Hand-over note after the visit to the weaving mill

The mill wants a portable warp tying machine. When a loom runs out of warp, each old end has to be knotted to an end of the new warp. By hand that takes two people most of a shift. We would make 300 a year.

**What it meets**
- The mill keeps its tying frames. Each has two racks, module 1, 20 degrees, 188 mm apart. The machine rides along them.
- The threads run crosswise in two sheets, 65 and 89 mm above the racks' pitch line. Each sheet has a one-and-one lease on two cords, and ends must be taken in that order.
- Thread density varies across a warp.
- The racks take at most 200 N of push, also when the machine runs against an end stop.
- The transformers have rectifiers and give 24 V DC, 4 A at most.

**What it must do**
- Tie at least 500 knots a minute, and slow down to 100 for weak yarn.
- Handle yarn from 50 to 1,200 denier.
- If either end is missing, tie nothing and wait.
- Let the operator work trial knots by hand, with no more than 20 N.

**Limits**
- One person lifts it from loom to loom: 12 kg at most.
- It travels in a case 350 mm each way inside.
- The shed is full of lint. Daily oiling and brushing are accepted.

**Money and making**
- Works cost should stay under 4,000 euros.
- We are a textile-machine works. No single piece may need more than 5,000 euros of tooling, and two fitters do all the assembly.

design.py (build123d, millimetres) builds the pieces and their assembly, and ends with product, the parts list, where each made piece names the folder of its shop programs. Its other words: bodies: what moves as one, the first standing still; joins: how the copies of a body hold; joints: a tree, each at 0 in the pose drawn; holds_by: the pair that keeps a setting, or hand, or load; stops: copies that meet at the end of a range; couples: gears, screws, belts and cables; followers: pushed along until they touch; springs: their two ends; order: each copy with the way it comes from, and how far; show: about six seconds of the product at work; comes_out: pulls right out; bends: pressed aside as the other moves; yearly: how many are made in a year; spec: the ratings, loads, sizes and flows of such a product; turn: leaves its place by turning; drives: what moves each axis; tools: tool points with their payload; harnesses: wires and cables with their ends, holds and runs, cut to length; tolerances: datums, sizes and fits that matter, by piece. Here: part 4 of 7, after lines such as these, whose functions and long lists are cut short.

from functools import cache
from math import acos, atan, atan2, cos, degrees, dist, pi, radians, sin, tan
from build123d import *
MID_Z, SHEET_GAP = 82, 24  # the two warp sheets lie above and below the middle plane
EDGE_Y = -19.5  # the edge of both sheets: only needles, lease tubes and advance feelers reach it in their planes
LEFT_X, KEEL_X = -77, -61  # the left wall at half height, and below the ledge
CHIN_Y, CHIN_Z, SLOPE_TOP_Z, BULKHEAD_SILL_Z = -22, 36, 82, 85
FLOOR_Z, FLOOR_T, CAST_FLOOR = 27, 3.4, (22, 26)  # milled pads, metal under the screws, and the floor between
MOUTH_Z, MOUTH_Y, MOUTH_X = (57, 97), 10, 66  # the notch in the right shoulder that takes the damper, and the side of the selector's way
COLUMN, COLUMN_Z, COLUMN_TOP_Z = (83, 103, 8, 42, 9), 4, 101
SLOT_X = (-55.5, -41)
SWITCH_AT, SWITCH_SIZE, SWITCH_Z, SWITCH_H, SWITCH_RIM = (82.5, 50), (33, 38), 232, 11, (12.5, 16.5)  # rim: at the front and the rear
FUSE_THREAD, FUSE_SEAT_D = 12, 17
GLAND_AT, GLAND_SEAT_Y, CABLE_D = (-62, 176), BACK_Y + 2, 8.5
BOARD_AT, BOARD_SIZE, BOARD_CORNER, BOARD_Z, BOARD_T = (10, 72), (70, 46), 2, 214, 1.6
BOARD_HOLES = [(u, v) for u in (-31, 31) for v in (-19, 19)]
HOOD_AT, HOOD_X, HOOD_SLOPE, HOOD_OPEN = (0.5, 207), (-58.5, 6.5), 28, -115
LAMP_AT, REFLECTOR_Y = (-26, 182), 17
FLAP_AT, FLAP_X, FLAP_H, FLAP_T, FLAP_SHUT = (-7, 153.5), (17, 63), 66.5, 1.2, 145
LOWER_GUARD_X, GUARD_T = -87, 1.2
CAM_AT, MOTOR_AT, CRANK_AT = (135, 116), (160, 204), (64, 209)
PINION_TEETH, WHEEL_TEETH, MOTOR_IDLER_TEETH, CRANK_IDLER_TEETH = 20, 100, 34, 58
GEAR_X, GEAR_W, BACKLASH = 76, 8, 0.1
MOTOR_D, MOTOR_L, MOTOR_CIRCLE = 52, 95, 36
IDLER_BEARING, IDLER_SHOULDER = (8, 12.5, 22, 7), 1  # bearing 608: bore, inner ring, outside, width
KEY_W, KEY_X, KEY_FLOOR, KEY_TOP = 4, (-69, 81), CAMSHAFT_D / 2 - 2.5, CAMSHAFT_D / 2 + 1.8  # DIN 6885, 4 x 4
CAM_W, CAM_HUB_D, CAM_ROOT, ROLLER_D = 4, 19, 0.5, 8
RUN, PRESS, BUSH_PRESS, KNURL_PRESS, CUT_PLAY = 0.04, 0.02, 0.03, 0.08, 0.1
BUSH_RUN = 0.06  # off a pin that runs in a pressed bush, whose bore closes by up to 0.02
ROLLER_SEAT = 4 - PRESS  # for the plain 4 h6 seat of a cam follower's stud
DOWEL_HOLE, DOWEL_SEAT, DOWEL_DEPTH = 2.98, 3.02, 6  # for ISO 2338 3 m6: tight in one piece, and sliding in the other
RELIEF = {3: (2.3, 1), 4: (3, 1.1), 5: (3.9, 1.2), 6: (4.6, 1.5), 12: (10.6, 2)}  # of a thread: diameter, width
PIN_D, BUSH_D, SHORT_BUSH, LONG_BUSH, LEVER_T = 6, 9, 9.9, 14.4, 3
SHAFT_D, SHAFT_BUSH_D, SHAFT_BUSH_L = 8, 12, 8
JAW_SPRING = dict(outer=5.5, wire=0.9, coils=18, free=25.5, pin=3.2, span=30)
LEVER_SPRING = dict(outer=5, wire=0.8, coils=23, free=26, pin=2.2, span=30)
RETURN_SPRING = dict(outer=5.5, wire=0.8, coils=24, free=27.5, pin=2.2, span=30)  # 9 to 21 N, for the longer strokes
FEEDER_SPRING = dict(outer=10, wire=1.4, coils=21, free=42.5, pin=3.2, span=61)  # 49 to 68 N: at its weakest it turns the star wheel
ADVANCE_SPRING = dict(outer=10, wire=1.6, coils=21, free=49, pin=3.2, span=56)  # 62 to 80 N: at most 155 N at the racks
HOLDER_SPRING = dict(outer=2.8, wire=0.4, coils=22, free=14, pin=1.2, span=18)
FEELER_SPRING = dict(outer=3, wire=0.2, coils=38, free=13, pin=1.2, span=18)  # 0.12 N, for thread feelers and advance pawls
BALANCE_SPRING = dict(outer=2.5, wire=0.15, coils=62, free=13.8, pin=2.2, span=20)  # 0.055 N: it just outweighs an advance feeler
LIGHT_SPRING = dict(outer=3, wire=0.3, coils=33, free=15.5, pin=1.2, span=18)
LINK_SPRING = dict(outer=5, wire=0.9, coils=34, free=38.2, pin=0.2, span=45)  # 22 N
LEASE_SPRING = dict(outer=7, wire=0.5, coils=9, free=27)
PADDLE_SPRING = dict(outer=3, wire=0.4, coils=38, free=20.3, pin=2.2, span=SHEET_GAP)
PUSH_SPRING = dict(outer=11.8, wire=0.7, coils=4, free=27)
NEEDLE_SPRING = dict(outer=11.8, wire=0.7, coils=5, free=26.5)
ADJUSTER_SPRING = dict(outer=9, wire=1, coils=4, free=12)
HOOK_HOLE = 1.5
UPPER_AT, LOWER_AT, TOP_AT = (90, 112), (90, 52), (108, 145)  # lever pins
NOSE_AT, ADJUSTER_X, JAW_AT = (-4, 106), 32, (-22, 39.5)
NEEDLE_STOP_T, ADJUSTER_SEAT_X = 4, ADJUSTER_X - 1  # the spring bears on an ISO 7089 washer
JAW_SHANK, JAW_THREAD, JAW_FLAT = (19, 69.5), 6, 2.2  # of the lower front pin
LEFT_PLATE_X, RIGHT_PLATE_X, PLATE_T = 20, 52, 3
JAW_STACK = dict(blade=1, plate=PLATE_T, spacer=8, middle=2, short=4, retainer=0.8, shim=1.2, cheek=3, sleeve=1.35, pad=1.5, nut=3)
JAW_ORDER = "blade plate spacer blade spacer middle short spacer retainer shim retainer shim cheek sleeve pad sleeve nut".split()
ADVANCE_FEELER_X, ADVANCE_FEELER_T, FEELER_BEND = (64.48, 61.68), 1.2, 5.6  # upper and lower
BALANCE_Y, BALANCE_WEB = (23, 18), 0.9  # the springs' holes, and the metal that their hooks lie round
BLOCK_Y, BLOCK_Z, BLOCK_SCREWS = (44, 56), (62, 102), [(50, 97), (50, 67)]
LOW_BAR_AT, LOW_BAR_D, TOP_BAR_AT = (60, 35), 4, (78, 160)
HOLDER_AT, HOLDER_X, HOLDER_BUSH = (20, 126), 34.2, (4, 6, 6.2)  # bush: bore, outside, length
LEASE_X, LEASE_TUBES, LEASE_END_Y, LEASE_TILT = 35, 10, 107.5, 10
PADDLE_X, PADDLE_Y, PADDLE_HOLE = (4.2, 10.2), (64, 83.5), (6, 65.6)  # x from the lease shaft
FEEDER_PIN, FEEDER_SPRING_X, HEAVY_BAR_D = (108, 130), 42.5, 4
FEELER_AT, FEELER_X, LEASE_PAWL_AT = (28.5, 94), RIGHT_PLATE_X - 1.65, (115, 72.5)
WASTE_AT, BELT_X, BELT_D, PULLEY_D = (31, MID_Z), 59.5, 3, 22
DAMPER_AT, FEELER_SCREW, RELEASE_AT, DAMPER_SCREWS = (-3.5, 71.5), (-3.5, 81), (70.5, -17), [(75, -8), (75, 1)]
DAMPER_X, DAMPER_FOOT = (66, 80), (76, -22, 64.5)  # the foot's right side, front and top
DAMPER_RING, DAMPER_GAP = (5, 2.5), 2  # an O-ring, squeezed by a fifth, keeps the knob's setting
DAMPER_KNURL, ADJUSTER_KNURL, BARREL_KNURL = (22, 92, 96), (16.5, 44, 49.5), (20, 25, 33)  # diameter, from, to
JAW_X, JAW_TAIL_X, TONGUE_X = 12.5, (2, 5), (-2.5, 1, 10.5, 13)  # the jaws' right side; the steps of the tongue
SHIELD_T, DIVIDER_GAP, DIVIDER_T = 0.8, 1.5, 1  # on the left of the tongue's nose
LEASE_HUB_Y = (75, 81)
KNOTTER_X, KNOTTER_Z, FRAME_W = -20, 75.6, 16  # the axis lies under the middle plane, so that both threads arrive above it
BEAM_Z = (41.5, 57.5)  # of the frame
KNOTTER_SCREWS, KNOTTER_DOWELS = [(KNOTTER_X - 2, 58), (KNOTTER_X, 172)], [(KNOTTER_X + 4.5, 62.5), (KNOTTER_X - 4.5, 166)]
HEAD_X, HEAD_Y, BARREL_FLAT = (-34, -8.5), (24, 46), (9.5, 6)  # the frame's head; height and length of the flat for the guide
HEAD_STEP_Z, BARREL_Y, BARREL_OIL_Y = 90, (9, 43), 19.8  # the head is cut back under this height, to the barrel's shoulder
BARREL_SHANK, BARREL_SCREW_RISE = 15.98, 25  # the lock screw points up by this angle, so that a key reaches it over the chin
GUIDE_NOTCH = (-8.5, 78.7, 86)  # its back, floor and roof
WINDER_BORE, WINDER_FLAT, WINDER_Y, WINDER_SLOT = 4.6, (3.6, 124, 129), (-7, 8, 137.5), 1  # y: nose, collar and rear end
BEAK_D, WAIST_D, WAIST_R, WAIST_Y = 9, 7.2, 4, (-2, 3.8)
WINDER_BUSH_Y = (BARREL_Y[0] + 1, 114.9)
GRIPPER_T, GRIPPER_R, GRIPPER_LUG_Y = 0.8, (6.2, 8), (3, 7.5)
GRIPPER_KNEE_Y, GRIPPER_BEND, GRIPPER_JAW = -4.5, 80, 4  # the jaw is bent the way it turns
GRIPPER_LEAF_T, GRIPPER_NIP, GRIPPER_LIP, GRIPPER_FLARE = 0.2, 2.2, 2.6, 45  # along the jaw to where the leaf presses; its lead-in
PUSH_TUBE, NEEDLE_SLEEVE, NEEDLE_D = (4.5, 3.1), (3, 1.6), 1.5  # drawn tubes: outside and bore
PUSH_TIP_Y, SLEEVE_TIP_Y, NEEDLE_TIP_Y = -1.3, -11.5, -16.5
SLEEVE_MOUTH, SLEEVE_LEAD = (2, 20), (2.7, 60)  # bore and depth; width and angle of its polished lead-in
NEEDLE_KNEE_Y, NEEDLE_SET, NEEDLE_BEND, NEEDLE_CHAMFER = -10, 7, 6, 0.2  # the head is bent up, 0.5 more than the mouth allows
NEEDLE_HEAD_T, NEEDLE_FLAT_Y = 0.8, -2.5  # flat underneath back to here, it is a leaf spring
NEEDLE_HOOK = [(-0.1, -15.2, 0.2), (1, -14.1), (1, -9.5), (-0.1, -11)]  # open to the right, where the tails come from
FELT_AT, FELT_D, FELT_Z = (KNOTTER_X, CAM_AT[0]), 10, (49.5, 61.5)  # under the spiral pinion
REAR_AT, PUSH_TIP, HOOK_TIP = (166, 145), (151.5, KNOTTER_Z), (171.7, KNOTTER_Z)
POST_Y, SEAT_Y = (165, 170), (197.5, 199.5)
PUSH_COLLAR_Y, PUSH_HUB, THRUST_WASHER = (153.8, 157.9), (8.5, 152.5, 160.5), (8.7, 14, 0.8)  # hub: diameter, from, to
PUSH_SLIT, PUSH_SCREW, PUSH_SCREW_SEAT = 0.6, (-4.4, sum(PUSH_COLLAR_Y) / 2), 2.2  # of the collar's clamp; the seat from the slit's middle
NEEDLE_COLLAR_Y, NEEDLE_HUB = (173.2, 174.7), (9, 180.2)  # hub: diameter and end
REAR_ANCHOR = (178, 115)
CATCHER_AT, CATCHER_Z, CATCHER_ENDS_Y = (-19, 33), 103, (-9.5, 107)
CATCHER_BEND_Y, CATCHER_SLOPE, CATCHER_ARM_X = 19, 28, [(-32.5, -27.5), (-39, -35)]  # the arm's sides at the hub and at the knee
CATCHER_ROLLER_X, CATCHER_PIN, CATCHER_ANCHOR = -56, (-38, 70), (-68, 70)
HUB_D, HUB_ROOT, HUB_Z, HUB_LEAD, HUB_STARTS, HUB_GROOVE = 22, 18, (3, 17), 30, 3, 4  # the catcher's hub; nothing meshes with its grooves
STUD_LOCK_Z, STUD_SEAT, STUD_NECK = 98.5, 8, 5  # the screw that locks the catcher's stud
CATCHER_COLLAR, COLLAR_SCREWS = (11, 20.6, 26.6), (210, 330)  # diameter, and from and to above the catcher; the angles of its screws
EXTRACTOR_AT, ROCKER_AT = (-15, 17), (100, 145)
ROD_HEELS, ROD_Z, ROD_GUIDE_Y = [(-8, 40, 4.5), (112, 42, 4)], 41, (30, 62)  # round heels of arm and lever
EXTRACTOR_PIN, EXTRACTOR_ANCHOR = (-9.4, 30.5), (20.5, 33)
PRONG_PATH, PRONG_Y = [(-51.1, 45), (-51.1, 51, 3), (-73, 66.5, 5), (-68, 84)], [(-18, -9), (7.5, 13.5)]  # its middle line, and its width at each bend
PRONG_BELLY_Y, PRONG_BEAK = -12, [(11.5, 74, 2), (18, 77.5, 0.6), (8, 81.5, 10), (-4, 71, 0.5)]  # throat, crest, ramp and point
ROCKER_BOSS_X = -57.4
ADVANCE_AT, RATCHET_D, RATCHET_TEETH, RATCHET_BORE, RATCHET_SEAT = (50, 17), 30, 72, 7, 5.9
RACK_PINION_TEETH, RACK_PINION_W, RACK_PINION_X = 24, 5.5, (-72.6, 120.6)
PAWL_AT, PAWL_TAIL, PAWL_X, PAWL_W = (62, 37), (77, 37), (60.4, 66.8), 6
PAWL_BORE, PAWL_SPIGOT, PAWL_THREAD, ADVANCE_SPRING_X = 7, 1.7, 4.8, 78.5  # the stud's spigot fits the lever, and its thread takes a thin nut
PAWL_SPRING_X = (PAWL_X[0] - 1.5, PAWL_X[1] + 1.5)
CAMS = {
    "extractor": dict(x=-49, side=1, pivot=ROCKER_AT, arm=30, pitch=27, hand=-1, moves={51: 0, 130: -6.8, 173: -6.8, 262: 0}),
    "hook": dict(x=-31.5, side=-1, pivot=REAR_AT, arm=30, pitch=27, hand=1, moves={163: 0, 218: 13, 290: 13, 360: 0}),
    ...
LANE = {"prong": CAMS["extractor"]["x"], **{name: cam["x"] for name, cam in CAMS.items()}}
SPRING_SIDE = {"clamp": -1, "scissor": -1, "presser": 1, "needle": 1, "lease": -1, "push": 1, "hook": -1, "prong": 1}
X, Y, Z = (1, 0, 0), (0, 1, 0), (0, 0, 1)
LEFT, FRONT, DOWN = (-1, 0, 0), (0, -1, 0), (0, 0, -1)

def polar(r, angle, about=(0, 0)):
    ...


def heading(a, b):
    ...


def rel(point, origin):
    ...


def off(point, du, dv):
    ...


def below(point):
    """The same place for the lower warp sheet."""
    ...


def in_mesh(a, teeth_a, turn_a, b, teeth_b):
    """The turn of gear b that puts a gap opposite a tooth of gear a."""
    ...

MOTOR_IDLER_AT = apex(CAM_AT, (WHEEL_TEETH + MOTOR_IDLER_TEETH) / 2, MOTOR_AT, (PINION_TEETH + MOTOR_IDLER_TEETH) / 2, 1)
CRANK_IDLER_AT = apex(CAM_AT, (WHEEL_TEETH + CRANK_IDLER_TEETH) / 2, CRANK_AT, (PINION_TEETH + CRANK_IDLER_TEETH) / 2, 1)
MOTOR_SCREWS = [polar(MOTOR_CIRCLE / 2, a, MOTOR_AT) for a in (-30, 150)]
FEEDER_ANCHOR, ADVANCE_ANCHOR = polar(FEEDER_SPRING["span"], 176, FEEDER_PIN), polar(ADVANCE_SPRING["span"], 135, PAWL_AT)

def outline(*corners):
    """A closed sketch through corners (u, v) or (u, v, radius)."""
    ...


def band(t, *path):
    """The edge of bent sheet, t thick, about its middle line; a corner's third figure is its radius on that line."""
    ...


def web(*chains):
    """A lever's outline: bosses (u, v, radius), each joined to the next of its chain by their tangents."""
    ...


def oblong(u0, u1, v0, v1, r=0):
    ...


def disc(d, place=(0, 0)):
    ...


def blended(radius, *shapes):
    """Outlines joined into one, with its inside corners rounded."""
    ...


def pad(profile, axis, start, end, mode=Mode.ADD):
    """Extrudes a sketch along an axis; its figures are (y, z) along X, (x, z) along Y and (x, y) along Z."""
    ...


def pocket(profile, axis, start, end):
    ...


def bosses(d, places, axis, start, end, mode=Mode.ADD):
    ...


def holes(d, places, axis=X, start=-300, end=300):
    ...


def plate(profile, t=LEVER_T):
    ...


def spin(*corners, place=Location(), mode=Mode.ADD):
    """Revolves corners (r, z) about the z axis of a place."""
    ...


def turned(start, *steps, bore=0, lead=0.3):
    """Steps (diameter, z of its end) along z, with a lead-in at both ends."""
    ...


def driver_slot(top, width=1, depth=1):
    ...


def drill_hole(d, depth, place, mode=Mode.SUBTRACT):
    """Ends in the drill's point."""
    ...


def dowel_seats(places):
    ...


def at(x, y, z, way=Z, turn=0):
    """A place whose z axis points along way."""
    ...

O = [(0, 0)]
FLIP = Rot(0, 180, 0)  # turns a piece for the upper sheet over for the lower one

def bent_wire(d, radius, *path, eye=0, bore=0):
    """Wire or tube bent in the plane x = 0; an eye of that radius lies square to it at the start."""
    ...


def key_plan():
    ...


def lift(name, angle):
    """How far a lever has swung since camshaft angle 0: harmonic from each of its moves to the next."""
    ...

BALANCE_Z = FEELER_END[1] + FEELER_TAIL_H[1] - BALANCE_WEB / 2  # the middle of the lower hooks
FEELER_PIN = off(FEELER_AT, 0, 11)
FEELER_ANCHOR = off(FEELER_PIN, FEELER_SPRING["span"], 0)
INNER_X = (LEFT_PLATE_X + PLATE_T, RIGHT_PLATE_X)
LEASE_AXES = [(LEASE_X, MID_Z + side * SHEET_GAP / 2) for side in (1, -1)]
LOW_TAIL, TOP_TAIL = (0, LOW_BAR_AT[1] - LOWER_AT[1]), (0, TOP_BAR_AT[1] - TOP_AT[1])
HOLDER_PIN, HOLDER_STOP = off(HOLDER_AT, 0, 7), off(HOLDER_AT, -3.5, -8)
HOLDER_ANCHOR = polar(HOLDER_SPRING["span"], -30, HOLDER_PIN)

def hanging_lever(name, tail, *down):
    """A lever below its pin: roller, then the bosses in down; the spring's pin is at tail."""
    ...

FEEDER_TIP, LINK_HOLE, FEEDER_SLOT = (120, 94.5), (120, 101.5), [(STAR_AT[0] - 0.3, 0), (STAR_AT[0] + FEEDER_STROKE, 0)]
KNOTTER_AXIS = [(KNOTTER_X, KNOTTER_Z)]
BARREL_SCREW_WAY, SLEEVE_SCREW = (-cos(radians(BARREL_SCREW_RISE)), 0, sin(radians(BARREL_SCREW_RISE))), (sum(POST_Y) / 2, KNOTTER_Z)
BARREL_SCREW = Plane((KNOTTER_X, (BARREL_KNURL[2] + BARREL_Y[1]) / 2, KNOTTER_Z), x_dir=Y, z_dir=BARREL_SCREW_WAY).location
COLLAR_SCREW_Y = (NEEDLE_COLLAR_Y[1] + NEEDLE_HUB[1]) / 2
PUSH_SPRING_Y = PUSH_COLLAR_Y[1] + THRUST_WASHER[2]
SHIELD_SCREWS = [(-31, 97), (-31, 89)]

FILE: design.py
@cache
def make_knotter_frame():
    x0, x1, z, top = KNOTTER_X - FRAME_W / 2, KNOTTER_X + FRAME_W / 2, KNOTTER_Z, CATCHER_Z - 0.1
    (front, rear), bearing, shoulder = HEAD_Y, WINDER_BUSH_Y[1] + SHAFT_BUSH_L, BARREL_KNURL[2]
    (under, beam), chin, shelf = BEAM_Z, z - 13, z - 6.1
    with BuildPart() as frame:
        pad(oblong(*HEAD_X, chin, top, 4), Y, front, rear)
        pocket(outline((front, chin), (shoulder, chin), (shoulder, HEAD_STEP_Z, 3.5), (front, HEAD_STEP_Z)), X, *HEAD_X)
        pad(outline((rear, chin), (50, chin, 4), (50, FLOOR_Z), (66, FLOOR_Z), (66, under, 6), (162, under, 6), (162, FLOOR_Z), (177, FLOOR_Z), (177, beam, 4),
                    (SEAT_Y[1], beam, 3), (SEAT_Y[1], z + 6.5), (SEAT_Y[0], z + 6.5), (SEAT_Y[0], shelf - 2, 2), (SEAT_Y[0] - 4, shelf - 2, 2), (SEAT_Y[0] - 6, shelf),
                    (POST_Y[1], shelf, 2), (POST_Y[1], 86, 3), (182, 98, 3), (182, 151, 6), (162, 151, 5), (162, 138, 5), (171, 134, 4), (171, 104, 4),
                    (POST_Y[0], 94, 3), (POST_Y[0], beam, 4), (bearing, beam, 4), (bearing, z + 9, 3), (113, z + 9, 3), (110, beam, 4), (68, beam, 4), (56, 92, 4),
                    (rear, 92, 4), (rear, 97), (rear - 1, 97), (rear - 1, chin + 1)), X, x0, x1)
        drill_hole(16, BARREL_Y[1] + 1 - shoulder, at(KNOTTER_X, shoulder, z, Y))
        holes(SHAFT_BUSH_D, KNOTTER_AXIS, Y, front, bearing)
        holes(3, KNOTTER_AXIS, Y, POST_Y[0], SEAT_Y[1])
        extrude(BARREL_SCREW * disc(4), amount=20, mode=Mode.SUBTRACT)
        holes(3, [SLEEVE_SCREW], X, -35, KNOTTER_X + 0.8)
        drill_hole(PIN_D, STUD_SEAT + 1, at(*CATCHER_AT, top, DOWN))
        holes(3, SHIELD_SCREWS, Y, rear - 7, rear)
        holes(4, KNOTTER_SCREWS, Z, FLOOR_Z, FLOOR_Z + 11)
        dowel_seats(KNOTTER_DOWELS)
        holes(4, [(CATCHER_AT[1], STUD_LOCK_Z)], X, HEAD_X[0], CATCHER_AT[0])
        drill_hole(FELT_D, FELT_Z[1] - FELT_Z[0], at(*FELT_AT, FELT_Z[1], DOWN))
        holes(4, [REAR_AT])
        holes(3, [REAR_ANCHOR])
    return frame.part


@cache
def make_oil_felt():
    """Soaked in oil, it wipes the spiral pinion's teeth.."""
    with BuildPart() as felt:
        bosses(FELT_D + 0.08, O, Z, 0, FELT_Z[1] - FELT_Z[0])
    return felt.part


@cache
def make_fluff_shield():
    with BuildPart() as shield:
        pad(oblong(-57, -28.2, BULKHEAD_SILL_Z, 126, 1), Y, HEAD_Y[1], HEAD_Y[1] + 1)
        holes(3.4, SHIELD_SCREWS, Y)
    return shield.part


@cache
def make_knotter_barrel():
    """Carries the winder's front bearing, with an oil hole behind it; its knurled collar sets the height of the guide's notch."""
    (d, start, end), (front, rear), (flat, length) = BARREL_KNURL, BARREL_Y, BARREL_FLAT
    with BuildPart() as barrel:
        turned(front, (d, start - 2), (17, start), (d, end), (BARREL_SHANK, rear), bore=9, lead=0.6)
        holes(SHAFT_BUSH_D, O, Z, front, WINDER_BUSH_Y[0] + SHAFT_BUSH_L)
        holes(16, O, Z, front, WINDER_BUSH_Y[0])
        holes(3, [(0, BARREL_OIL_Y)], Y, -d, 0)
        pocket(oblong(flat, 12, -6, 6), Z, front, front + length)
    return barrel.part

@cache
def make_barrel_guide():
    """Its ramp lifts the lower thread over needle and sleeve, and its notch holds both threads in front of the winder."""
    (back, floor, roof), rear, horn = GUIDE_NOTCH, BARREL_Y[0] + BARREL_FLAT[1] - 0.5, EDGE_Y + 0.5
    with BuildPart() as guide:
        pad(outline((rear, KNOTTER_Z + 3.5, 2), (-6, 90.5, 6), (horn - 1, 92, 0.6), (back, roof, 1), (back, floor, 0.5), (horn + 3, floor, 2), (horn, floor - 3.5, 1),
                    (horn, floor - 5.5, 1), (rear, KNOTTER_Z - 3.5, 2)), X, 0, 1)
    return guide.part


@cache
def make_winder():
    """The slot in its nose turns the gripper, and lets it slide."""
    (flat, start, end), (nose, collar, rear) = WINDER_FLAT, WINDER_Y
    with BuildPart() as winder:
        turned(nose, (BEAK_D, collar), (13, WINDER_BUSH_Y[0] - 0.1), (SHAFT_D - RUN, rear), bore=WINDER_BORE)
        with Locations(*[(0, 0, y) for y in WAIST_Y]):
            Torus(WAIST_D / 2 + WAIST_R, WAIST_R, mode=Mode.SUBTRACT)
        pocket(web([(0, y, WINDER_SLOT / 2) for y in (nose - 1, collar)]), Y, 0, 7)
        pocket(oblong(-5, 5, start, end), X, flat, 5)
    return winder.part


def on_gripper(along, out=0):
    """On the gripper's jaw, from its knee, and out from its middle line toward the leaf."""
    return polar(out, -GRIPPER_BEND, polar(along, -90 - GRIPPER_BEND, (0, GRIPPER_KNEE_Y)))


@cache
def make_gripper():
    """Turns with the winder and slides with the push tube: it takes the tails behind their standing part, over it, and into the hook."""
    t, (front, rear), (inner, outer) = GRIPPER_T, GRIPPER_LUG_Y, GRIPPER_R
    with BuildPart() as gripper:
        pad(band(t, (0, front - 1), (*on_gripper(0), 1.5 * t), on_gripper(GRIPPER_JAW)), Y, inner, outer)
        plate(outline((PUSH_TUBE[0] / 2, front), (inner, front, 0.8), (inner, front - 1), (outer, front - 1), (outer, rear, 2), (PUSH_TUBE[0] / 2, rear)), t)
    return gripper.part


@cache
def make_gripper_leaf():
    """Its lip leads the two tails under it. Bent slightly into the jaw, it pinches them with about 1 N."""
    t, side = GRIPPER_LEAF_T, (GRIPPER_T + GRIPPER_LEAF_T) / 2
    nip = on_gripper(GRIPPER_NIP, side - 0.2)
    with BuildPart() as leaf:
        pad(band(t, (side, GRIPPER_LUG_Y[1] - 2), (side, nip[1] - 0.3, 4.5 * t), (*nip, 4.5 * t), polar(GRIPPER_LIP, GRIPPER_FLARE - 90 - GRIPPER_BEND, nip)), Y, *GRIPPER_R)
    return leaf.part


@cache
def make_push_tube():
    """Carries the gripper forward, and at the end of its stroke strips the loop off the sleeve."""
    with BuildPart() as tube:
        turned(PUSH_TIP_Y, (PUSH_TUBE[0], PUSH_HUB[2] + 1), bore=PUSH_TUBE[1], lead=0.2)
    return tube.part


@cache
def make_needle_sleeve():
    """Hardened, for the needle's sprung head rubs in its mouth."""
    across, angle = SLEEVE_LEAD
    with BuildPart() as sleeve:
        turned(SLEEVE_TIP_Y, (NEEDLE_SLEEVE[0], POST_Y[1]), bore=NEEDLE_SLEEVE[1], lead=0.1)
        drill_hole(*SLEEVE_MOUTH, Pos(0, 0, SLEEVE_TIP_Y))
        spin((0, 0), (across / 2, 0), (0, across / 2 / tan(radians(angle / 2))), place=Pos(0, 0, SLEEVE_TIP_Y), mode=Mode.SUBTRACT)
    return sleeve.part


NEEDLE_PATH = [polar(NEEDLE_KNEE_Y - NEEDLE_TIP_Y, -90 - NEEDLE_SET, (0, NEEDLE_KNEE_Y)), (0, NEEDLE_KNEE_Y), (0, NEEDLE_HUB[1] + 1)]


def needle_flat():
    """The corners of what is cut from under the needle's head."""
    knee = (NEEDLE_HEAD_T - NEEDLE_D / 2, NEEDLE_KNEE_Y)
    tip = polar(NEEDLE_KNEE_Y - NEEDLE_TIP_Y + 1, -90 - NEEDLE_SET, knee)
    return [tip, knee, (knee[0], NEEDLE_FLAT_Y, 4), (1, NEEDLE_FLAT_Y + 3), (1, tip[1])]


@cache
def make_hooked_needle():
    """Drawn into the sleeve, the round back of its head pinches the tails on the bore with about 3 N. More bend gives a tighter knot."""
    with BuildPart() as needle:
        add(bent_wire(NEEDLE_D, NEEDLE_BEND, *NEEDLE_PATH))
        chamfer(needle.faces().filter_by(GeomType.PLANE).edges(), NEEDLE_CHAMFER)
        pocket(outline(*needle_flat()), X, -1, 1)
        pocket(outline(*NEEDLE_HOOK), Y, -2, 1)
    return needle.part


PUSH_COLLAR_CUTS = [[(-PUSH_SLIT / 2, -8), (PUSH_SLIT / 2, -8), (PUSH_SLIT / 2, 4.8, 0.25), (-PUSH_SLIT / 2, 4.8, 0.25)],
                    [(PUSH_SCREW_SEAT, -8), (8, -8), (8, PUSH_SCREW[0] + 2.3), (PUSH_SCREW_SEAT, PUSH_SCREW[0] + 2.3, 0.25)]]  # the slit, and the screw's seat


@cache
def make_push_collar():
    """Its screw clamps it on the push tube, and so sets the gripper."""
    d, start, end = PUSH_HUB
    with BuildPart() as collar:
        turned(start, (d, PUSH_COLLAR_Y[0]), (THRUST_WASHER[1], PUSH_COLLAR_Y[1]), (d, end), bore=PUSH_TUBE[0])
        for corners in PUSH_COLLAR_CUTS:
            pocket(outline(*corners), Z, start, end)
        holes(2, [PUSH_SCREW])
        holes(2.2, [PUSH_SCREW], X, 0, PUSH_SCREW_SEAT)
    return collar.part


@cache
def make_thrust_washer():
    """The push collar turns between two of them: one for the lever's pin, one for the spring.."""
    return ring(*THRUST_WASHER)


@cache
def make_needle_collar():
    """Square, so that the frame's shelf keeps the hook to the right.."""
    with BuildPart() as collar:
        pad(oblong(-6, 6, -6, 6, 1), Z, *NEEDLE_COLLAR_Y)
        bosses(NEEDLE_HUB[0], O, Z, NEEDLE_COLLAR_Y[1], NEEDLE_HUB[1])
        holes(NEEDLE_SLEEVE[1], O, Z)
        holes(3, [(0, COLLAR_SCREW_Y)], X, -0.8, 7)
    return collar.part


def rear_lever(name, tip):
    with BuildPart() as lever:
        add(hanging_lever(name, (REAR_ANCHOR[0] - REAR_AT[0], 0), (*tip, 3.2)))
        holes(DOWEL_HOLE, [rel(tip, REAR_AT)])
    return lever.part


@cache
def make_push_lever():
    return rear_lever("push", PUSH_TIP)


@cache
def make_hook_lever():
    return rear_lever("hook", HOOK_TIP)


@cache
def make_catcher():
    """The standing part of the pair lies on the bright arm, which swings in and holds it forward while the gripper passes behind it."""
    z0, z1, x, r, reach = CATCHER_Z, CATCHER_Z + LEVER_T, CATCHER_ROLLER_X, 5.5, 5
    mid, (front, rear), (at_hub, at_knee) = (z0 + z1) / 2, CATCHER_ENDS_Y, CATCHER_ARM_X
    bend, knee = (CATCHER_BEND_Y, mid), (front, mid - (CATCHER_BEND_Y - front) * tan(radians(CATCHER_SLOPE)))
    slope = outline(*[(u, reach) for u in at_knee], *[(u, dist(bend, knee) - 2) for u in reversed(at_hub)])
    with BuildPart() as catcher:
        pad(blended(1.5, web([(sum(at_hub) / 2, 26, (at_hub[1] - at_hub[0]) / 2), (*CATCHER_AT, 9), (-19, 56, 4), (*CATCHER_PIN, 4), (x, 84, 4)])), Z, z0, z1)
        pad(band(LEVER_T, (26, mid), (*bend, r), polar(-2, CATCHER_SLOPE, bend)), X, *at_hub)
        extrude(Pos(0, *knee) * Rot(CATCHER_SLOPE, 0, 0) * slope, amount=LEVER_T / 2, both=True)
        pad(band(LEVER_T, polar(reach, CATCHER_SLOPE, knee), (*knee, r), off(knee, 0, -reach)), X, *at_knee)
        pad(outline(*[(u, knee[1] - reach) for u in at_knee], (-31, 68, 2), (-35, 62), (-36.8, 63.5), (-34, 68.5, 1)), Y, front - LEVER_T / 2, front + LEVER_T / 2)
        pad(band(LEVER_T, (84, mid), (rear, mid, r), (rear, CAM_AT[1] + 4)), X, x - 4, x + 4)
        holes(BUSH_D, [CATCHER_AT], Z)
        holes(3, [CATCHER_PIN], Z)
        holes(ROLLER_SEAT, [(x, CAM_AT[1])], Y, 100, 110)
    return catcher.part


@cache
def make_catcher_finger():
    back = CATCHER_ENDS_Y[0] + LEVER_T / 2
    with BuildPart() as finger:
        pad(band(1, (-37, 83.5), (-35.7, 53.5, 1.5), (-40.2, 53.5, 1.5), (-40.2, 64, 8), (-43, 73, 8), (-53.5, 85.5)), Y, back, back + 7)
    return finger.part


@cache
def make_catcher_hub():
    (start, end), half = HUB_Z, 180 * HUB_GROOVE / HUB_LEAD
    with BuildSketch() as section:
        Circle(HUB_D / 2)
        with PolarLocations(0, HUB_STARTS):
            add(outline((0, 0), polar(HUB_D, -half), polar(HUB_D, half)), mode=Mode.SUBTRACT)
        Circle(HUB_ROOT / 2)
    with BuildPart() as hub:
        add(Solid.extrude_linear_with_rotation(Pos(0, 0, start) * section.face(), (0, 0, start), (0, 0, end - start), 360 * (end - start) / HUB_LEAD))
        turned(0, (BUSH_D + PRESS, start), (HUB_ROOT - 0.5, 20.5))
        holes(PIN_D, O, Z)
    return hub.part


@cache
def make_catcher_stud():
    """The lock screw bears in its neck."""
    neck = STUD_LOCK_Z - CATCHER_Z + 0.1
    with BuildPart() as stud:
        turned(-STUD_SEAT, (PIN_D - RUN, neck - 2), (STUD_NECK, neck + 2), (PIN_D - RUN, CATCHER_COLLAR[2] + 1))
    return stud.part


@cache
def make_catcher_collar():
    """Its two screws set the catcher's end play."""
    d, start, end = CATCHER_COLLAR
    with BuildPart() as collar:
        turned(start, (d, end), bore=PIN_D)
        with Locations(*[at(*polar(d / 2, angle), (start + end) / 2, (*polar(1, angle), 0)) for angle in COLLAR_SCREWS]):
            Cylinder(1.5, d - 3, mode=Mode.SUBTRACT)
    return collar.part


@cache
def make_extractor_arm():
    """Its heel stands proud, so that the rod's flat end meets nothing else."""
    hub, pin, head, root = (rel(boss, EXTRACTOR_AT) for boss in ((*EXTRACTOR_AT, 6.5), (*EXTRACTOR_PIN, 3.5), (-16, 48, 4.5), (-15, 41, 4)))
    with BuildPart() as arm:
        plate(web([hub, pin, head, hub], [root, rel(ROD_HEELS[0], EXTRACTOR_AT)]))
        holes(BUSH_D, O)
        holes(3, [pin])
    return arm.part


@cache
def make_extractor_pin():
    with BuildPart() as pin:
        turned(KEEL_X, (PIN_D + PRESS, SLOT_X[0]), (PIN_D - BUSH_RUN, -37))
    return pin.part


@cache
def make_extractor_prong():
    """An open blade. Its beak goes forward under the pair, which rides over the crest; the rear edge draws it back and leaves it there.
    In the lower sheet's plane the neck stays behind the sheet's edge."""
    t, (foot, heel, belly, tip), (low, high) = GUARD_T, PRONG_PATH, PRONG_Y
    slant, rise = heading(heel, belly), heading(belly, tip)
    short, long = heel[2] * tan(radians(slant - 90) / 2), belly[2] * tan(radians(slant - rise) / 2)
    reach = dist(heel[:2], belly[:2]) - long
    faces = [(heel, slant, [*[(y, short) for y in low], *[(y, reach) for y in reversed(high)], (PRONG_BELLY_Y, reach - 1.5, 10)]),
             (belly, rise, [*[(y, long) for y in high], *[(y, (z - belly[1]) / sin(radians(rise)), r) for y, z, r in PRONG_BEAK]])]
    with BuildPart() as prong:
        pad(band(t, foot, heel, polar(short, slant, heel)), Y, *low)
        for (x, z, _), way, corners in faces:
            u, v = polar(1, way - 90)
            extrude(Plane((x, 0, z), x_dir=Y, z_dir=(u, 0, v)) * outline(*corners), amount=t / 2, both=True)
        pad(band(t, polar(-long, slant, belly), belly, polar(long, rise, belly)), Y, *high)
    return prong.part


@cache
def make_extractor_rod():
    (front, _, front_r), (rear, _, rear_r) = ROD_HEELS
    with BuildPart() as rod:
        turned(front + front_r, (PIN_D - BUSH_RUN, rear - rear_r))
    return rod.part


@cache
def make_extractor_lever():
    """The prong's spring holds it on its cam, through the rod.."""
    return hanging_lever("extractor", None, (ROD_HEELS[1][0] + 2, ROD_Z + 14, 3.5), ROD_HEELS[1])


def coil(kind, length):
    with BuildPart() as spring:
        turned(0, (kind["outer"], length), bore=kind["outer"] - 2 * kind["wire"], lead=0)
    return spring.part


def tension_spring(kind):
    d, wire = kind["outer"], kind["wire"]
    length, eye, r = kind["span"] + kind["pin"] + wire, d - 1.5 * wire, d / 2 - 0.02
    with BuildPart() as spring:
        pad(web([(0, r, r), (0, length - r, r)]), Y, -wire / 2, wire / 2)
        pocket(web([(0, z, d / 2 - wire + 0.02) for z in ((d - wire) / 2, length - (d - wire) / 2)]), Y, -wire, wire)
        turned(eye, (d, length - eye), bore=d - 2 * wire, lead=0)
    return spring.part


@cache
def make_jaw_spring():
    return tension_spring(JAW_SPRING)


@cache
def make_holder_spring():
    return tension_spring(HOLDER_SPRING)


@cache
def make_feeler_spring():
    return tension_spring(FEELER_SPRING)


@cache
def make_balance_spring():
    return tension_spring(BALANCE_SPRING)


@cache
def make_lever_spring():
    return tension_spring(LEVER_SPRING)


@cache
def make_return_spring():
    return tension_spring(RETURN_SPRING)


@cache
def make_feeder_spring():
    return tension_spring(FEEDER_SPRING)


@cache
def make_advance_spring():
    return tension_spring(ADVANCE_SPRING)


@cache
def make_light_spring():
    return tension_spring(LIGHT_SPRING)


@cache
def make_link_spring():
    return tension_spring(LINK_SPRING)


@cache
def make_paddle_spring():
    return tension_spring(PADDLE_SPRING)


def spring_bar(d, start, end, *grooves, width=1):
    """Each groove takes a spring's hook."""
    with BuildPart() as bar:
        turned(start, *[step for x in sorted(grooves) for step in ((d + PRESS, x - width / 2), (d - 0.8, x + width / 2))], (d + PRESS, end))
    return bar.part


def spring_x(name):
    return LANE[name] + 4.5 * SPRING_SIDE[name]


@cache
def make_low_spring_bar():
    return spring_bar(LOW_BAR_D, 0, RIGHT_PLATE_X + PLATE_T, *map(spring_x, ("clamp", "scissor", "presser", "needle")))


@cache
def make_top_spring_bar():
    return spring_bar(3, LEFT_PLATE_X, RIGHT_PLATE_X + PLATE_T, spring_x("lease"))


def heavy_bar(start, end, groove):
    return spring_bar(HEAVY_BAR_D, start, end, groove, width=FEEDER_SPRING["wire"] + 0.2)


@cache
def make_feeder_spring_bar():
    return heavy_bar(LEFT_PLATE_X, RIGHT_PLATE_X + PLATE_T, FEEDER_SPRING_X)


@cache
def make_feeder_spring_pin():
    return heavy_bar(FEEDER_SPRING_X - 3, LANE["feeder"] + LEVER_T / 2, FEEDER_SPRING_X)


@cache
def make_advance_spring_bar():
    return heavy_bar(MOUTH_X + 0.5, COLUMN[1], ADVANCE_SPRING_X)


@cache
def make_rear_spring_bar():
    return spring_bar(3, spring_x("hook") - 2, spring_x("push") + 2, spring_x("hook"), spring_x("push"))


@cache
def make_pawl_anchor():
    return spring_bar(2, PAWL_SPRING_X[0] - 1.3, LANE["advance"] + LEVER_T / 2, *PAWL_SPRING_X)


@cache
def make_lease_spring():
    return coil(LEASE_SPRING, LEASE_HUB_Y[0] - BLOCK_Y[1])


@cache
def make_push_spring():
    return coil(PUSH_SPRING, POST_Y[0] - PUSH_SPRING_Y)


@cache
def make_needle_spring():
    return coil(NEEDLE_SPRING, SEAT_Y[0] - NEEDLE_COLLAR_Y[1])


@cache
def make_adjuster_spring():
    return coil(ADJUSTER_SPRING, ADJUSTER_SEAT_X - INNER_X[0])


@cache
def make_speed_board():
    with BuildPart() as board:
        with BuildSketch():
            RectangleRounded(*BOARD_SIZE, BOARD_CORNER)
        extrude(amount=BOARD_T)
        holes(3.2, BOARD_HOLES, Z)
    return board.part


# ---- Bought parts
def hexagon(across):
    return outline(*[polar(across / 2 / cos(pi / 6), 60 * k) for k in range(6)])


@cache
def cap_screw(d, length):
    head, key = {2: (3.8, 1.5), 3: (5.5, 2.5), 4: (7, 3), 5: (8.5, 4), 6: (10, 5)}[d]
    with BuildPart() as screw:
        turned(-length, (d, 0), (head, d), lead=0.1 * d)
        pocket(hexagon(key), Z, 0.45 * d, d)
    return screw.part


@cache
def cheese_screw(d, length):
    head, high = {2: (3.8, 1.3), 3: (5.5, 2), 4: (7, 2.6)}[d]
    with BuildPart() as screw:
        turned(-length, (d, 0), (head, high), lead=0.08 * d)
        driver_slot(high, 0.27 * d, 0.45 * high)
    return screw.part


@cache
def sunk_screw(d, length):
    head, key = {2: (4.4, 1.3), 4: (8.96, 2.5), 5: (11.2, 3)}[d]
    with BuildPart() as screw:
        spin((0, 0), (head / 2, 0), (d / 2, (d - head) / 2), (d / 2, 0.1 * d - length), (0.4 * d, -length), (0, -length))
        pocket(hexagon(key), Z, -0.44 * d, 0)
    return screw.part


@cache
def set_screw(d, length):
    with BuildPart() as screw:
        turned(-length, (d, 0), lead=0.12 * d)
        pocket(hexagon(d / 2), Z, -0.4 * d, 0)
    return screw.part


@cache
def nut(d, across, high):
    with BuildPart() as hexagon_nut:
        turned(0, (across * 1.16, high), bore=d, lead=0.08 * across)
        pad(hexagon(across), Z, 0, high, Mode.INTERSECT)
    return hexagon_nut.part


@cache
def ring(bore, outside, high):
    with BuildPart() as plain:
        turned(0, (outside, high), bore=bore, lead=0)
    return plain.part


@cache
def dowel(d, length):
    with BuildPart() as pin:
        turned(0, (d, length), lead=0.08 * d)
    return pin.part


@cache
def necked_pin(d, length):
    """DIN 1469: the neck takes a spring's hook."""
    head = 1.5 if length > 6 else 0.8
    with BuildPart() as pin:
        turned(0, (d, length - head - 1), (d / 2, length - head), (d, length), lead=0.08 * d)
    return pin.part


@cache
def rivet(d, grip):
    rim, high = 0.875 * d, 0.6 * d
    dome = (rim**2 + high**2) / (2 * high)
    with BuildPart() as set_rivet:
        with BuildSketch(Plane.XZ):
            with BuildLine():
                RadiusArc((0, high), (rim, 0), dome)
                Polyline((rim, 0), (d / 2, 0), (d / 2, -grip), (rim, -grip))
                RadiusArc((rim, -grip), (0, -grip - high), dome)
                Line((0, -grip - high), (0, high))
            make_face()
        revolve(axis=Axis.Z)
    return set_rivet.part


@cache
def make_cam_roller():
    with BuildPart() as roller:
        turned(-LEVER_T, (4, 0), (6, 0.5), (ROLLER_D, 5.5), lead=0.2)
        pocket(hexagon(2), Z, 3.5, 5.5)
    return roller.part


@cache
def make_key():
    with BuildPart() as key:
        pad(key_plan(), X, KEY_FLOOR, KEY_FLOOR + KEY_W)
        chamfer(key.faces().filter_by(Axis.X).edges(), 0.2)
    return key.part


@cache
def make_motor_case():
    with BuildPart() as case:
        turned(-MOTOR_L, (MOTOR_D, 0), (22, 2), lead=0.5)
        holes(6.06, O, Z, -30, 2)
        holes(4, [rel(p, MOTOR_AT) for p in MOTOR_SCREWS], Z, -8, 0)
    return case.part


@cache
def make_motor_shaft():
    with BuildPart() as shaft:
        turned(-29.9, (6, 27))
        pocket(oblong(-4, 4, 13, 27), X, 2.5, 4)
    return shaft.part


@cache
def make_damper_ring():
    bore, cord = DAMPER_RING
    with BuildPart() as o_ring:
        Torus((bore + cord) / 2, cord / 2)
    return o_ring.part


@cache
def make_round_belt():
    way = heading(WASTE_AT, CAM_AT)
    with BuildPart() as belt:
        with BuildSketch(Plane((0, *polar(PULLEY_D / 2, way + 90, WASTE_AT)), z_dir=(0, *polar(1, way)))):
            Circle(BELT_D / 2)
        sweep(path=(Plane.YZ * web([(*WASTE_AT, PULLEY_D / 2), (*CAM_AT, PULLEY_D / 2)])).face().outer_wire())
    return belt.part


@cache
def make_switch_body():
    with BuildPart() as body:
        pad(oblong(-10.9, 10.9, -9.4, 9.4), Z, -11, 0)
        pad(oblong(-12.5, 12.5, -10.5, 10.5, 1.5), Z, 0, 1.5)
        pad(outline((-11.4, -2), (11.4, -2), (10.9, -6), (-10.9, -6)), Y, -4, 4)
        for x in (-4, 4):
            pad(oblong(x - 0.4, x + 0.4, -2.4, 2.4), Z, -18, -11)
        pocket(oblong(-10, 10, -8.1, 8.1), Z, -5, 2)
        holes(3.06, [(0, -1)], Y, -9, 9)
    return body.part


@cache
def make_switch_rocker():
    with BuildPart() as rocker:
        pad(outline((-9, -2), (9, -2), (9, 5, 1), (0, 3.4, 20), (-9, 3.8, 1)), Y, -8, 8)
        bosses(3, [(0, -1)], Y, -8.9, 8.9)
    return rocker.part


@cache
def make_potentiometer():
    with BuildPart() as body:
        turned(-9, (16, -2), (10, 0), (7, 5.8))
        holes(6.05, O, Z, -4, 6)
    return body.part


@cache
def make_fuse_holder():
    with BuildPart() as holder:
        turned(-21.5, (9, -9), (FUSE_THREAD, 0), (15, 2), (10, 9), lead=0.6)
    return holder.part


@cache
def make_gland():
    with BuildPart() as gland:
        turned(-8, (16, 0), (15.2, 5.5), (21.2, 25), lead=0.8)
        pad(hexagon(19), Z, 0, 3.5)
        holes(CABLE_D, O, Z)
    return gland.part


@cache
def make_tie_mount():
    with BuildPart() as mount:
        pad(oblong(-3.5, 3.5, -11.5, 3.5, 1.5), Z, -1.5, 0)
        pad(oblong(-3.5, 3.5, -10.5, -5.5), Z, -4, 0)
        pocket(oblong(-1.6, 1.6, -11.5, -3.5), Z, -2.8, -1.5)
        holes(3.2, O, Z)
    return mount.part


@cache
def make_lamp_holder():
    with BuildPart() as holder:
        pad(outline((-20, 0), (20, 0), (20, 14), (18, 14), (18, 2), (-18, 2), (-18, 14), (-20, 14)), Y, -5, 5)
        holes(3.2, [(-8, 0), (8, 0)], Z)
        holes(4, [(0, 10)])
    return holder.part


@cache
def make_bulb():
    with BuildPart() as bulb:
        spin((0, -19), (1.2, -19), (5, -14), (5, 14), (1.2, 19), (0, 19))
    return bulb.part


# ---- Places that the assembly and the product share
def nearest(turn, teeth, wanted):
    """The same mesh, turned by whole teeth toward an angle."""
    return turn + round((wanted - turn) * teeth / 360) * 360 / teeth


MOTOR_IDLER_TURN = in_mesh(CAM_AT, WHEEL_TEETH, 0, MOTOR_IDLER_AT, MOTOR_IDLER_TEETH)
CRANK_IDLER_TURN = in_mesh(CAM_AT, WHEEL_TEETH, 0, CRANK_IDLER_AT, CRANK_IDLER_TEETH)
MOTOR_TURN = nearest(in_mesh(MOTOR_IDLER_AT, MOTOR_IDLER_TEETH, MOTOR_IDLER_TURN, MOTOR_AT, PINION_TEETH), PINION_TEETH, 90)
CRANK_TURN = in_mesh(CRANK_IDLER_AT, CRANK_IDLER_TEETH, CRANK_IDLER_TURN, CRANK_AT, PINION_TEETH)

JAWS = ("clamp", "scissor", "presser")
SHEETS = ("upper", "lower")
# Lever springs: cam, body, anchor, pin on the lever
LEVER_HOOKS = [*[(name, f"lower {name}", LOW_BAR_AT, off(LOWER_AT, *LOW_TAIL)) for name in (*JAWS, "needle")],
               ("lease", "lease lever", TOP_BAR_AT, off(TOP_AT, *TOP_TAIL)), ("prong", "extractor", EXTRACTOR_ANCHOR, EXTRACTOR_PIN),
               *[(name, f"{name} lever", REAR_ANCHOR, (REAR_ANCHOR[0], REAR_AT[1])) for name in ("hook", "push")]]


def ends(x, body_a, a, body_b, b):
    return (body_a, (x, *a)), (body_b, (x, *b))


HOOK_ENDS = [ends(spring_x(name), "frame", anchor, body, pin) for name, body, anchor, pin in LEVER_HOOKS]
JAW_SPRINGS, RETURN_SPRINGS = HOOK_ENDS[:4], HOOK_ENDS[4:7]
LEVER_SPRINGS = [HOOK_ENDS[7], (("frame", (*CATCHER_ANCHOR, CATCHER_Z + 6)), ("catcher", (*CATCHER_PIN, CATCHER_Z + 6)))]
FEEDER_SPRINGS = [ends(FEEDER_SPRING_X, "frame", FEEDER_ANCHOR, "feeder lever", FEEDER_PIN)]
ADVANCE_SPRINGS = [ends(ADVANCE_SPRING_X, "frame", ADVANCE_ANCHOR, "advance lever", PAWL_AT)]
LEASE_PAWL_PIN, PAWL_ANCHOR = off(LEASE_PAWL_AT, 0, 8), off(PAWL_TAIL, 0, FEELER_SPRING["span"])
LEASE_PAWL_ANCHOR = off(LEASE_PAWL_PIN, LIGHT_SPRING["span"], 0)
HOLDER_SPRINGS = [ends((HOLDER_X + LANE["needle"]) / 2, f"{sheet} needle", side(HOLDER_ANCHOR), f"{sheet} holder", side(HOLDER_PIN)) for sheet, side in zip(SHEETS, (tuple, below))]
FEELER_SPRINGS = [*[ends(47, "frame", side(FEELER_ANCHOR), f"{sheet} thread feeler", side(FEELER_PIN)) for sheet, side in zip(SHEETS, (tuple, below))],
                  *[ends(x, "advance lever", PAWL_ANCHOR, f"{side} pawl", PAWL_TAIL) for side, x in zip(("left", "right"), PAWL_SPRING_X)]]
LIGHT_SPRINGS = [ends(43.7, "feeder", LEASE_PAWL_ANCHOR, "lease pawl", LEASE_PAWL_PIN)]
BALANCE_SPRINGS = [(("frame", (sum(ADVANCE_FEELER_X) / 2, y, BALANCE_Z + BALANCE_SPRING["span"])), (f"{sheet} advance feeler", (x, y, BALANCE_Z)))
                   for sheet, x, y in zip(SHEETS, ADVANCE_FEELER_X, BALANCE_Y)]
PADDLE_WEB_Y = (PADDLE_HOLE[1] - HOOK_HOLE / 2 + PADDLE_Y[0]) / 2  # between the hole and the front edge
PADDLE_SPRINGS = [[(f"{sheet} lease", (x + PADDLE_HOLE[0], PADDLE_WEB_Y, z)) for sheet, (x, z) in zip(SHEETS, LEASE_AXES)]]
LINK_SPRINGS = [ends(LANE["feeder"], "feeder lever", LINK_HOLE, "feeder", off(LINK_HOLE, LINK_SPRING["span"], 0))]


def hooked(kind, pair):
    """The place of a tension spring whose hooks lie round two pins."""
    a, b = (Vector(point) for _, point in pair)
    way = (b - a).normalized()
    pins = Vector(Z if abs(way.X) > 0.5 else X)
    return Plane(a - way * (kind["pin"] + kind["wire"]) / 2, x_dir=pins.cross(way), z_dir=way).location


def lever_place(name):
    return Pos(LANE[name], *CAMS[name]["pivot"])


def on_jaw_pin(kind):
    """Where each piece of a kind begins."""
    return [(JAW_SHANK[0] + sum(JAW_STACK[name] for name in JAW_ORDER[:k]), *JAW_AT) for k, name in enumerate(JAW_ORDER) if name == kind]


def on_camshaft(x):
    return at(x, *CAM_AT, X)


def at_both_sheets(x):
    return [Pos(x, 0, 0), Pos(x, 0, 2 * MID_Z) * FLIP]


HOLDER_PLACES = at_both_sheets(HOLDER_X)
LEASE_PLACES = [at(x, 0, z, Y) for x, z in LEASE_AXES]
FLANGE_PLACES = [place * Rot(0, 0, turn) for place, turn in zip(LEASE_PLACES, (LEASE_TILT, 180 - LEASE_TILT))]
RACK_PINION_PLACES = [at(RACK_PINION_X[0], *ADVANCE_AT, X, -90), at(RACK_PINION_X[1], *ADVANCE_AT, LEFT, 90)]
HOOD_PLACE, FLAP_PLACE, KNOTTER_PLACE = Pos(0, *HOOD_AT), Pos(0, *FLAP_AT), at(KNOTTER_X, 0, KNOTTER_Z, Y)
SWITCH_PLACE, RELEASE_PLACE = Pos(*SWITCH_AT, SWITCH_Z + SWITCH_H), Pos(*RELEASE_AT, DAMPER_FOOT[2])
CUT_X, DIVIDER_X = TONGUE_X[-1], TONGUE_X[0] - SHIELD_T - DIVIDER_GAP - DIVIDER_T
LAMP_PLACE = at(LAMP_AT[0], REFLECTOR_Y, LAMP_AT[1], FRONT)

STUD_PLACES = [at(KNOTTER_X + FRAME_W / 2, *REAR_AT, X), at(KNOTTER_X - FRAME_W / 2, *REAR_AT, LEFT), at(ROCKER_BOSS_X, *ROCKER_AT, X)]
IDLER_PLACES = [at(GEAR_X + IDLER_SHOULDER, *p, X) for p in (MOTOR_IDLER_AT, CRANK_IDLER_AT)]
BUSH_X = (INNER_X[0] + 0.05, INNER_X[1] - 0.05 - LONG_BUSH)


# ---- Product
def made(material, finish, *names, **more):
    return {name: {"folder": name.lower().replace(" ", "_"), "material": material, "finish": finish, **more} for name in names}


def thread(d, start, end, male=True, pitch=None):
    return {"male": male, "d": d, "pitch": pitch or {2: 0.4, 3: 0.5, 4: 0.7, 5: 0.8, 6: 1}[d], "from": list(start), "to": list(end)}


def stud(d, length):
    return [thread(d, (0, 0, 0), (0, 0, -length))]


def relieved(d, length, shoulder=0):
    return [thread(d, (0, 0, shoulder - RELIEF[d][1]), (0, 0, shoulder - length))]


def tapped(d, places, x0, x1):
    return [thread(d, (x0, *place), (x1, *place), False) for place in places]


def slotted(d, length, *names):
    return {name: {"bought": f"slotted cheese head screw ISO 1207 M{d} x {length}", "material": "steel", "finish": "nickel", "threads": stud(d, length)} for name in names}


def n(piece, *numbers):
    return [f"{piece}-{k}" for k in numbers]


def one(*pieces):
    return [f"{piece}-1" for piece in pieces]


def upto(piece, count):
    return n(piece, *range(1, count + 1))


def put(copies, way=None, travel=30, **more):
    return {"put": copies, **({"from": list(way), "travel": travel} if way else {}), **more}


def hinge(name, x, place, span=None, on="frame", axis=X, **more):
    return {"name": name, "type": "hinge", "on": on, "moves": name, "at": [x, *place], "axis": list(axis), **({"range": list(span)} if span else {}), **more}


def slide(name, x, y, span, z=MID_Z, on="frame"):
    return {"name": name, "type": "slide", "on": on, "moves": name, "at": [x, y, z], "axis": list(Y), "range": list(span)}


def swing(name, sign=1):
    levels = [round(sign * lift(name, time), 1) for time in CAMS[name]["moves"]]
    return min(levels) - 0.5, max(levels) + 0.5


def follower(joint, toward, *between):
    return {"joint": joint, "between": list(between), "toward": toward}


GREEN = "#9db388 paint"
ROLLER = {name: f"Cam roller-{k}" for k, name in enumerate([*CAMS, "catcher"], 1)}
SPRING_PIN = {name: f"Spring pin-{k}" for k, name in enumerate([*(hook[0] for hook in LEVER_HOOKS), "catcher"], 1)}
SPRING = dict(zip(SPRING_PIN, [*upto("Jaw spring", len(JAW_SPRINGS)), *upto("Return spring", len(RETURN_SPRINGS)), *upto("Lever spring", len(LEVER_SPRINGS))]))
CAM_STACK = one("Catcher cam", "Extractor cam", "Hook cam", "Spiral wheel", "Push cam", "Clamp cam", "Scissor cam", "Presser cam", "Lease cam", "Needle cam",
                "Feeder cam", "Pulley", "Advance cam", "Cam wheel")

PIECES = {
    **made("aluminium A356", GREEN, "Housing", "Cover", "Side lid"),
    **made("aluminium 6061-T6", "aluminium", "Base plate", "Drive plate", "Bearing carrier", "Pulley"),
    **made("aluminium 6061-T6", "black paint", "Knotter frame"),
    **made("aluminium 5052-H32", "grey paint", "Name plate"),
    **made("aluminium A356", "black paint", "Handle"),
    **made("PA12", "black plastic", "Switch housing"),
    **made("acetal (POM)", "white plastic", "Speed knob"),
    **made("acetal (POM)", "#2e2420 plastic", "Crank grip"),
    **made("acetal (POM)", "black plastic", "Waste disc"),
    **made("steel DC01", "black paint", "Hood", "Fluff shield", "Lever shield"),
    **made("steel DC01", GREEN, "Flap", "Flap leaf", "Flap tab"),
    **made("steel DC01", "nickel", "Reflector", "Release lever"),
    **made("steel DC01", "blackened steel", "Flap packing"),
    **made("stainless steel 304", "stainless steel", "Upper guard", "Lower guard", "Guide plate", "Wire guide", "Cord hook", "Guide blade", "Middle blade", "Clamp shield",
           "Yarn depressor", "Thread guide", "Lifting tab", "Barrel guide", "Catcher", "Catcher finger", "Extractor prong",
           "Retainer shim", "Divider spacer", "Hood leaf", "Window leaf", "Gripper", "Lease tube", "Feeler pad"),
    **made("stainless steel 420", "stainless steel", "Needle sleeve"),
    **made("spring steel", "blackened steel", "Flap spring", "Click spring", "Scissor spring"),
    **made("spring steel", "steel", "Long retainer", "Short retainer", "Hooked needle", "Adjuster spring", "Upper clamp leaf", "Lower clamp leaf", "Feeler nose",
           "Presser foot", "Yarn divider", "Gripper leaf", "Lower advance feeler", "Upper advance feeler"),
    **made("tool steel O1", "steel", "Upper blade", "Lower blade", "Fixed blade", "Separating needle"),
    **made("case-hardening steel 16MnCr5", "blackened steel", *[f"{name.capitalize()} cam" for name in ROLLER], "Ratchet wheel", "Right ratchet wheel", "Star wheel",
           "Advance pawl", "Right advance pawl", "Lease pawl"),
    **made("steel C45", "steel", "Camshaft", "Cam wheel", "Motor pinion", "Crank pinion", "Spiral pinion", "Crank spindle", "Left advance shaft", "Right advance shaft",
           "Left side plate", "Right side plate", "Cheek", "Feeder bar", "Clamp tongue", "Damper body", "Winder", "Lease shaft", "Lever pin", "Top pin", "Extractor pin", "Star stud", "Pawl stud"),
    **made("steel C45", "blackened steel", "Upper jaw lever", "Lower jaw lever", "Upper needle lever", "Lower needle lever", "Needle holder", "Lease lever", "Feeder lever",
           "Push lever", "Hook lever", "Extractor lever", "Extractor rod", "Extractor arm", "Advance lever", "Thread feeler", "Lease flange", "Lease arm", "Foot block",
           "Push collar", "Needle collar", "Knotter barrel", "Flap stop", "Shield bar", "Upper clamp jaw", "Lower clamp jaw", "Needle stop", "Blade holder",
           "Upper needle holder"),
    **made("cast iron", "blackened steel", "Cross block", "Catcher hub"),
    **made("free-cutting steel 11SMnPb30", "steel", "Locating sleeve", "Idler stud", "Grip pin", "Lever stud", "Pivot screw", "Holder screw", "Disc stud", "Nose pin",
           "Jaw pin", "Catcher stud", "Release screw", "Feeler sleeve", "Jaw spacer", "Short spacer", "Low spring bar", "Top spring bar", "Rear spring bar", "Pawl anchor",
           "Feeder spring bar", "Feeder spring pin", "Advance spring bar", "Catcher collar"),
    **made("mild steel S235", "steel", "Hood pin", "Flap pin"),
    **made("free-cutting steel 11SMnPb30", "nickel", "Crank hub", "Crank arm", "Stop adjuster", "Damper knob"),
    **made("phosphor bronze", "bronze", "Short bush", "Long bush", "Crank bush", "Motor idler", "Crank idler", "Spiral wheel", "Rack pinion", "Push tube", "Feeder liner",
           "Holder bush", "Clutch bush", "Thrust washer"),
    **made("brass C360", "brass", "Skid"),
    **made("spring steel", "blackened steel", "Jaw spring", "Lever spring", "Holder spring", "Feeler spring", "Light spring", "Link spring", "Paddle spring", "Lease spring",
           "Push spring", "Needle spring", "Return spring", "Feeder spring", "Advance spring", "Balance spring"),
    **made("felt", "white felt", "Oil felt"),
    **made("FR4", "green", "Speed board"),
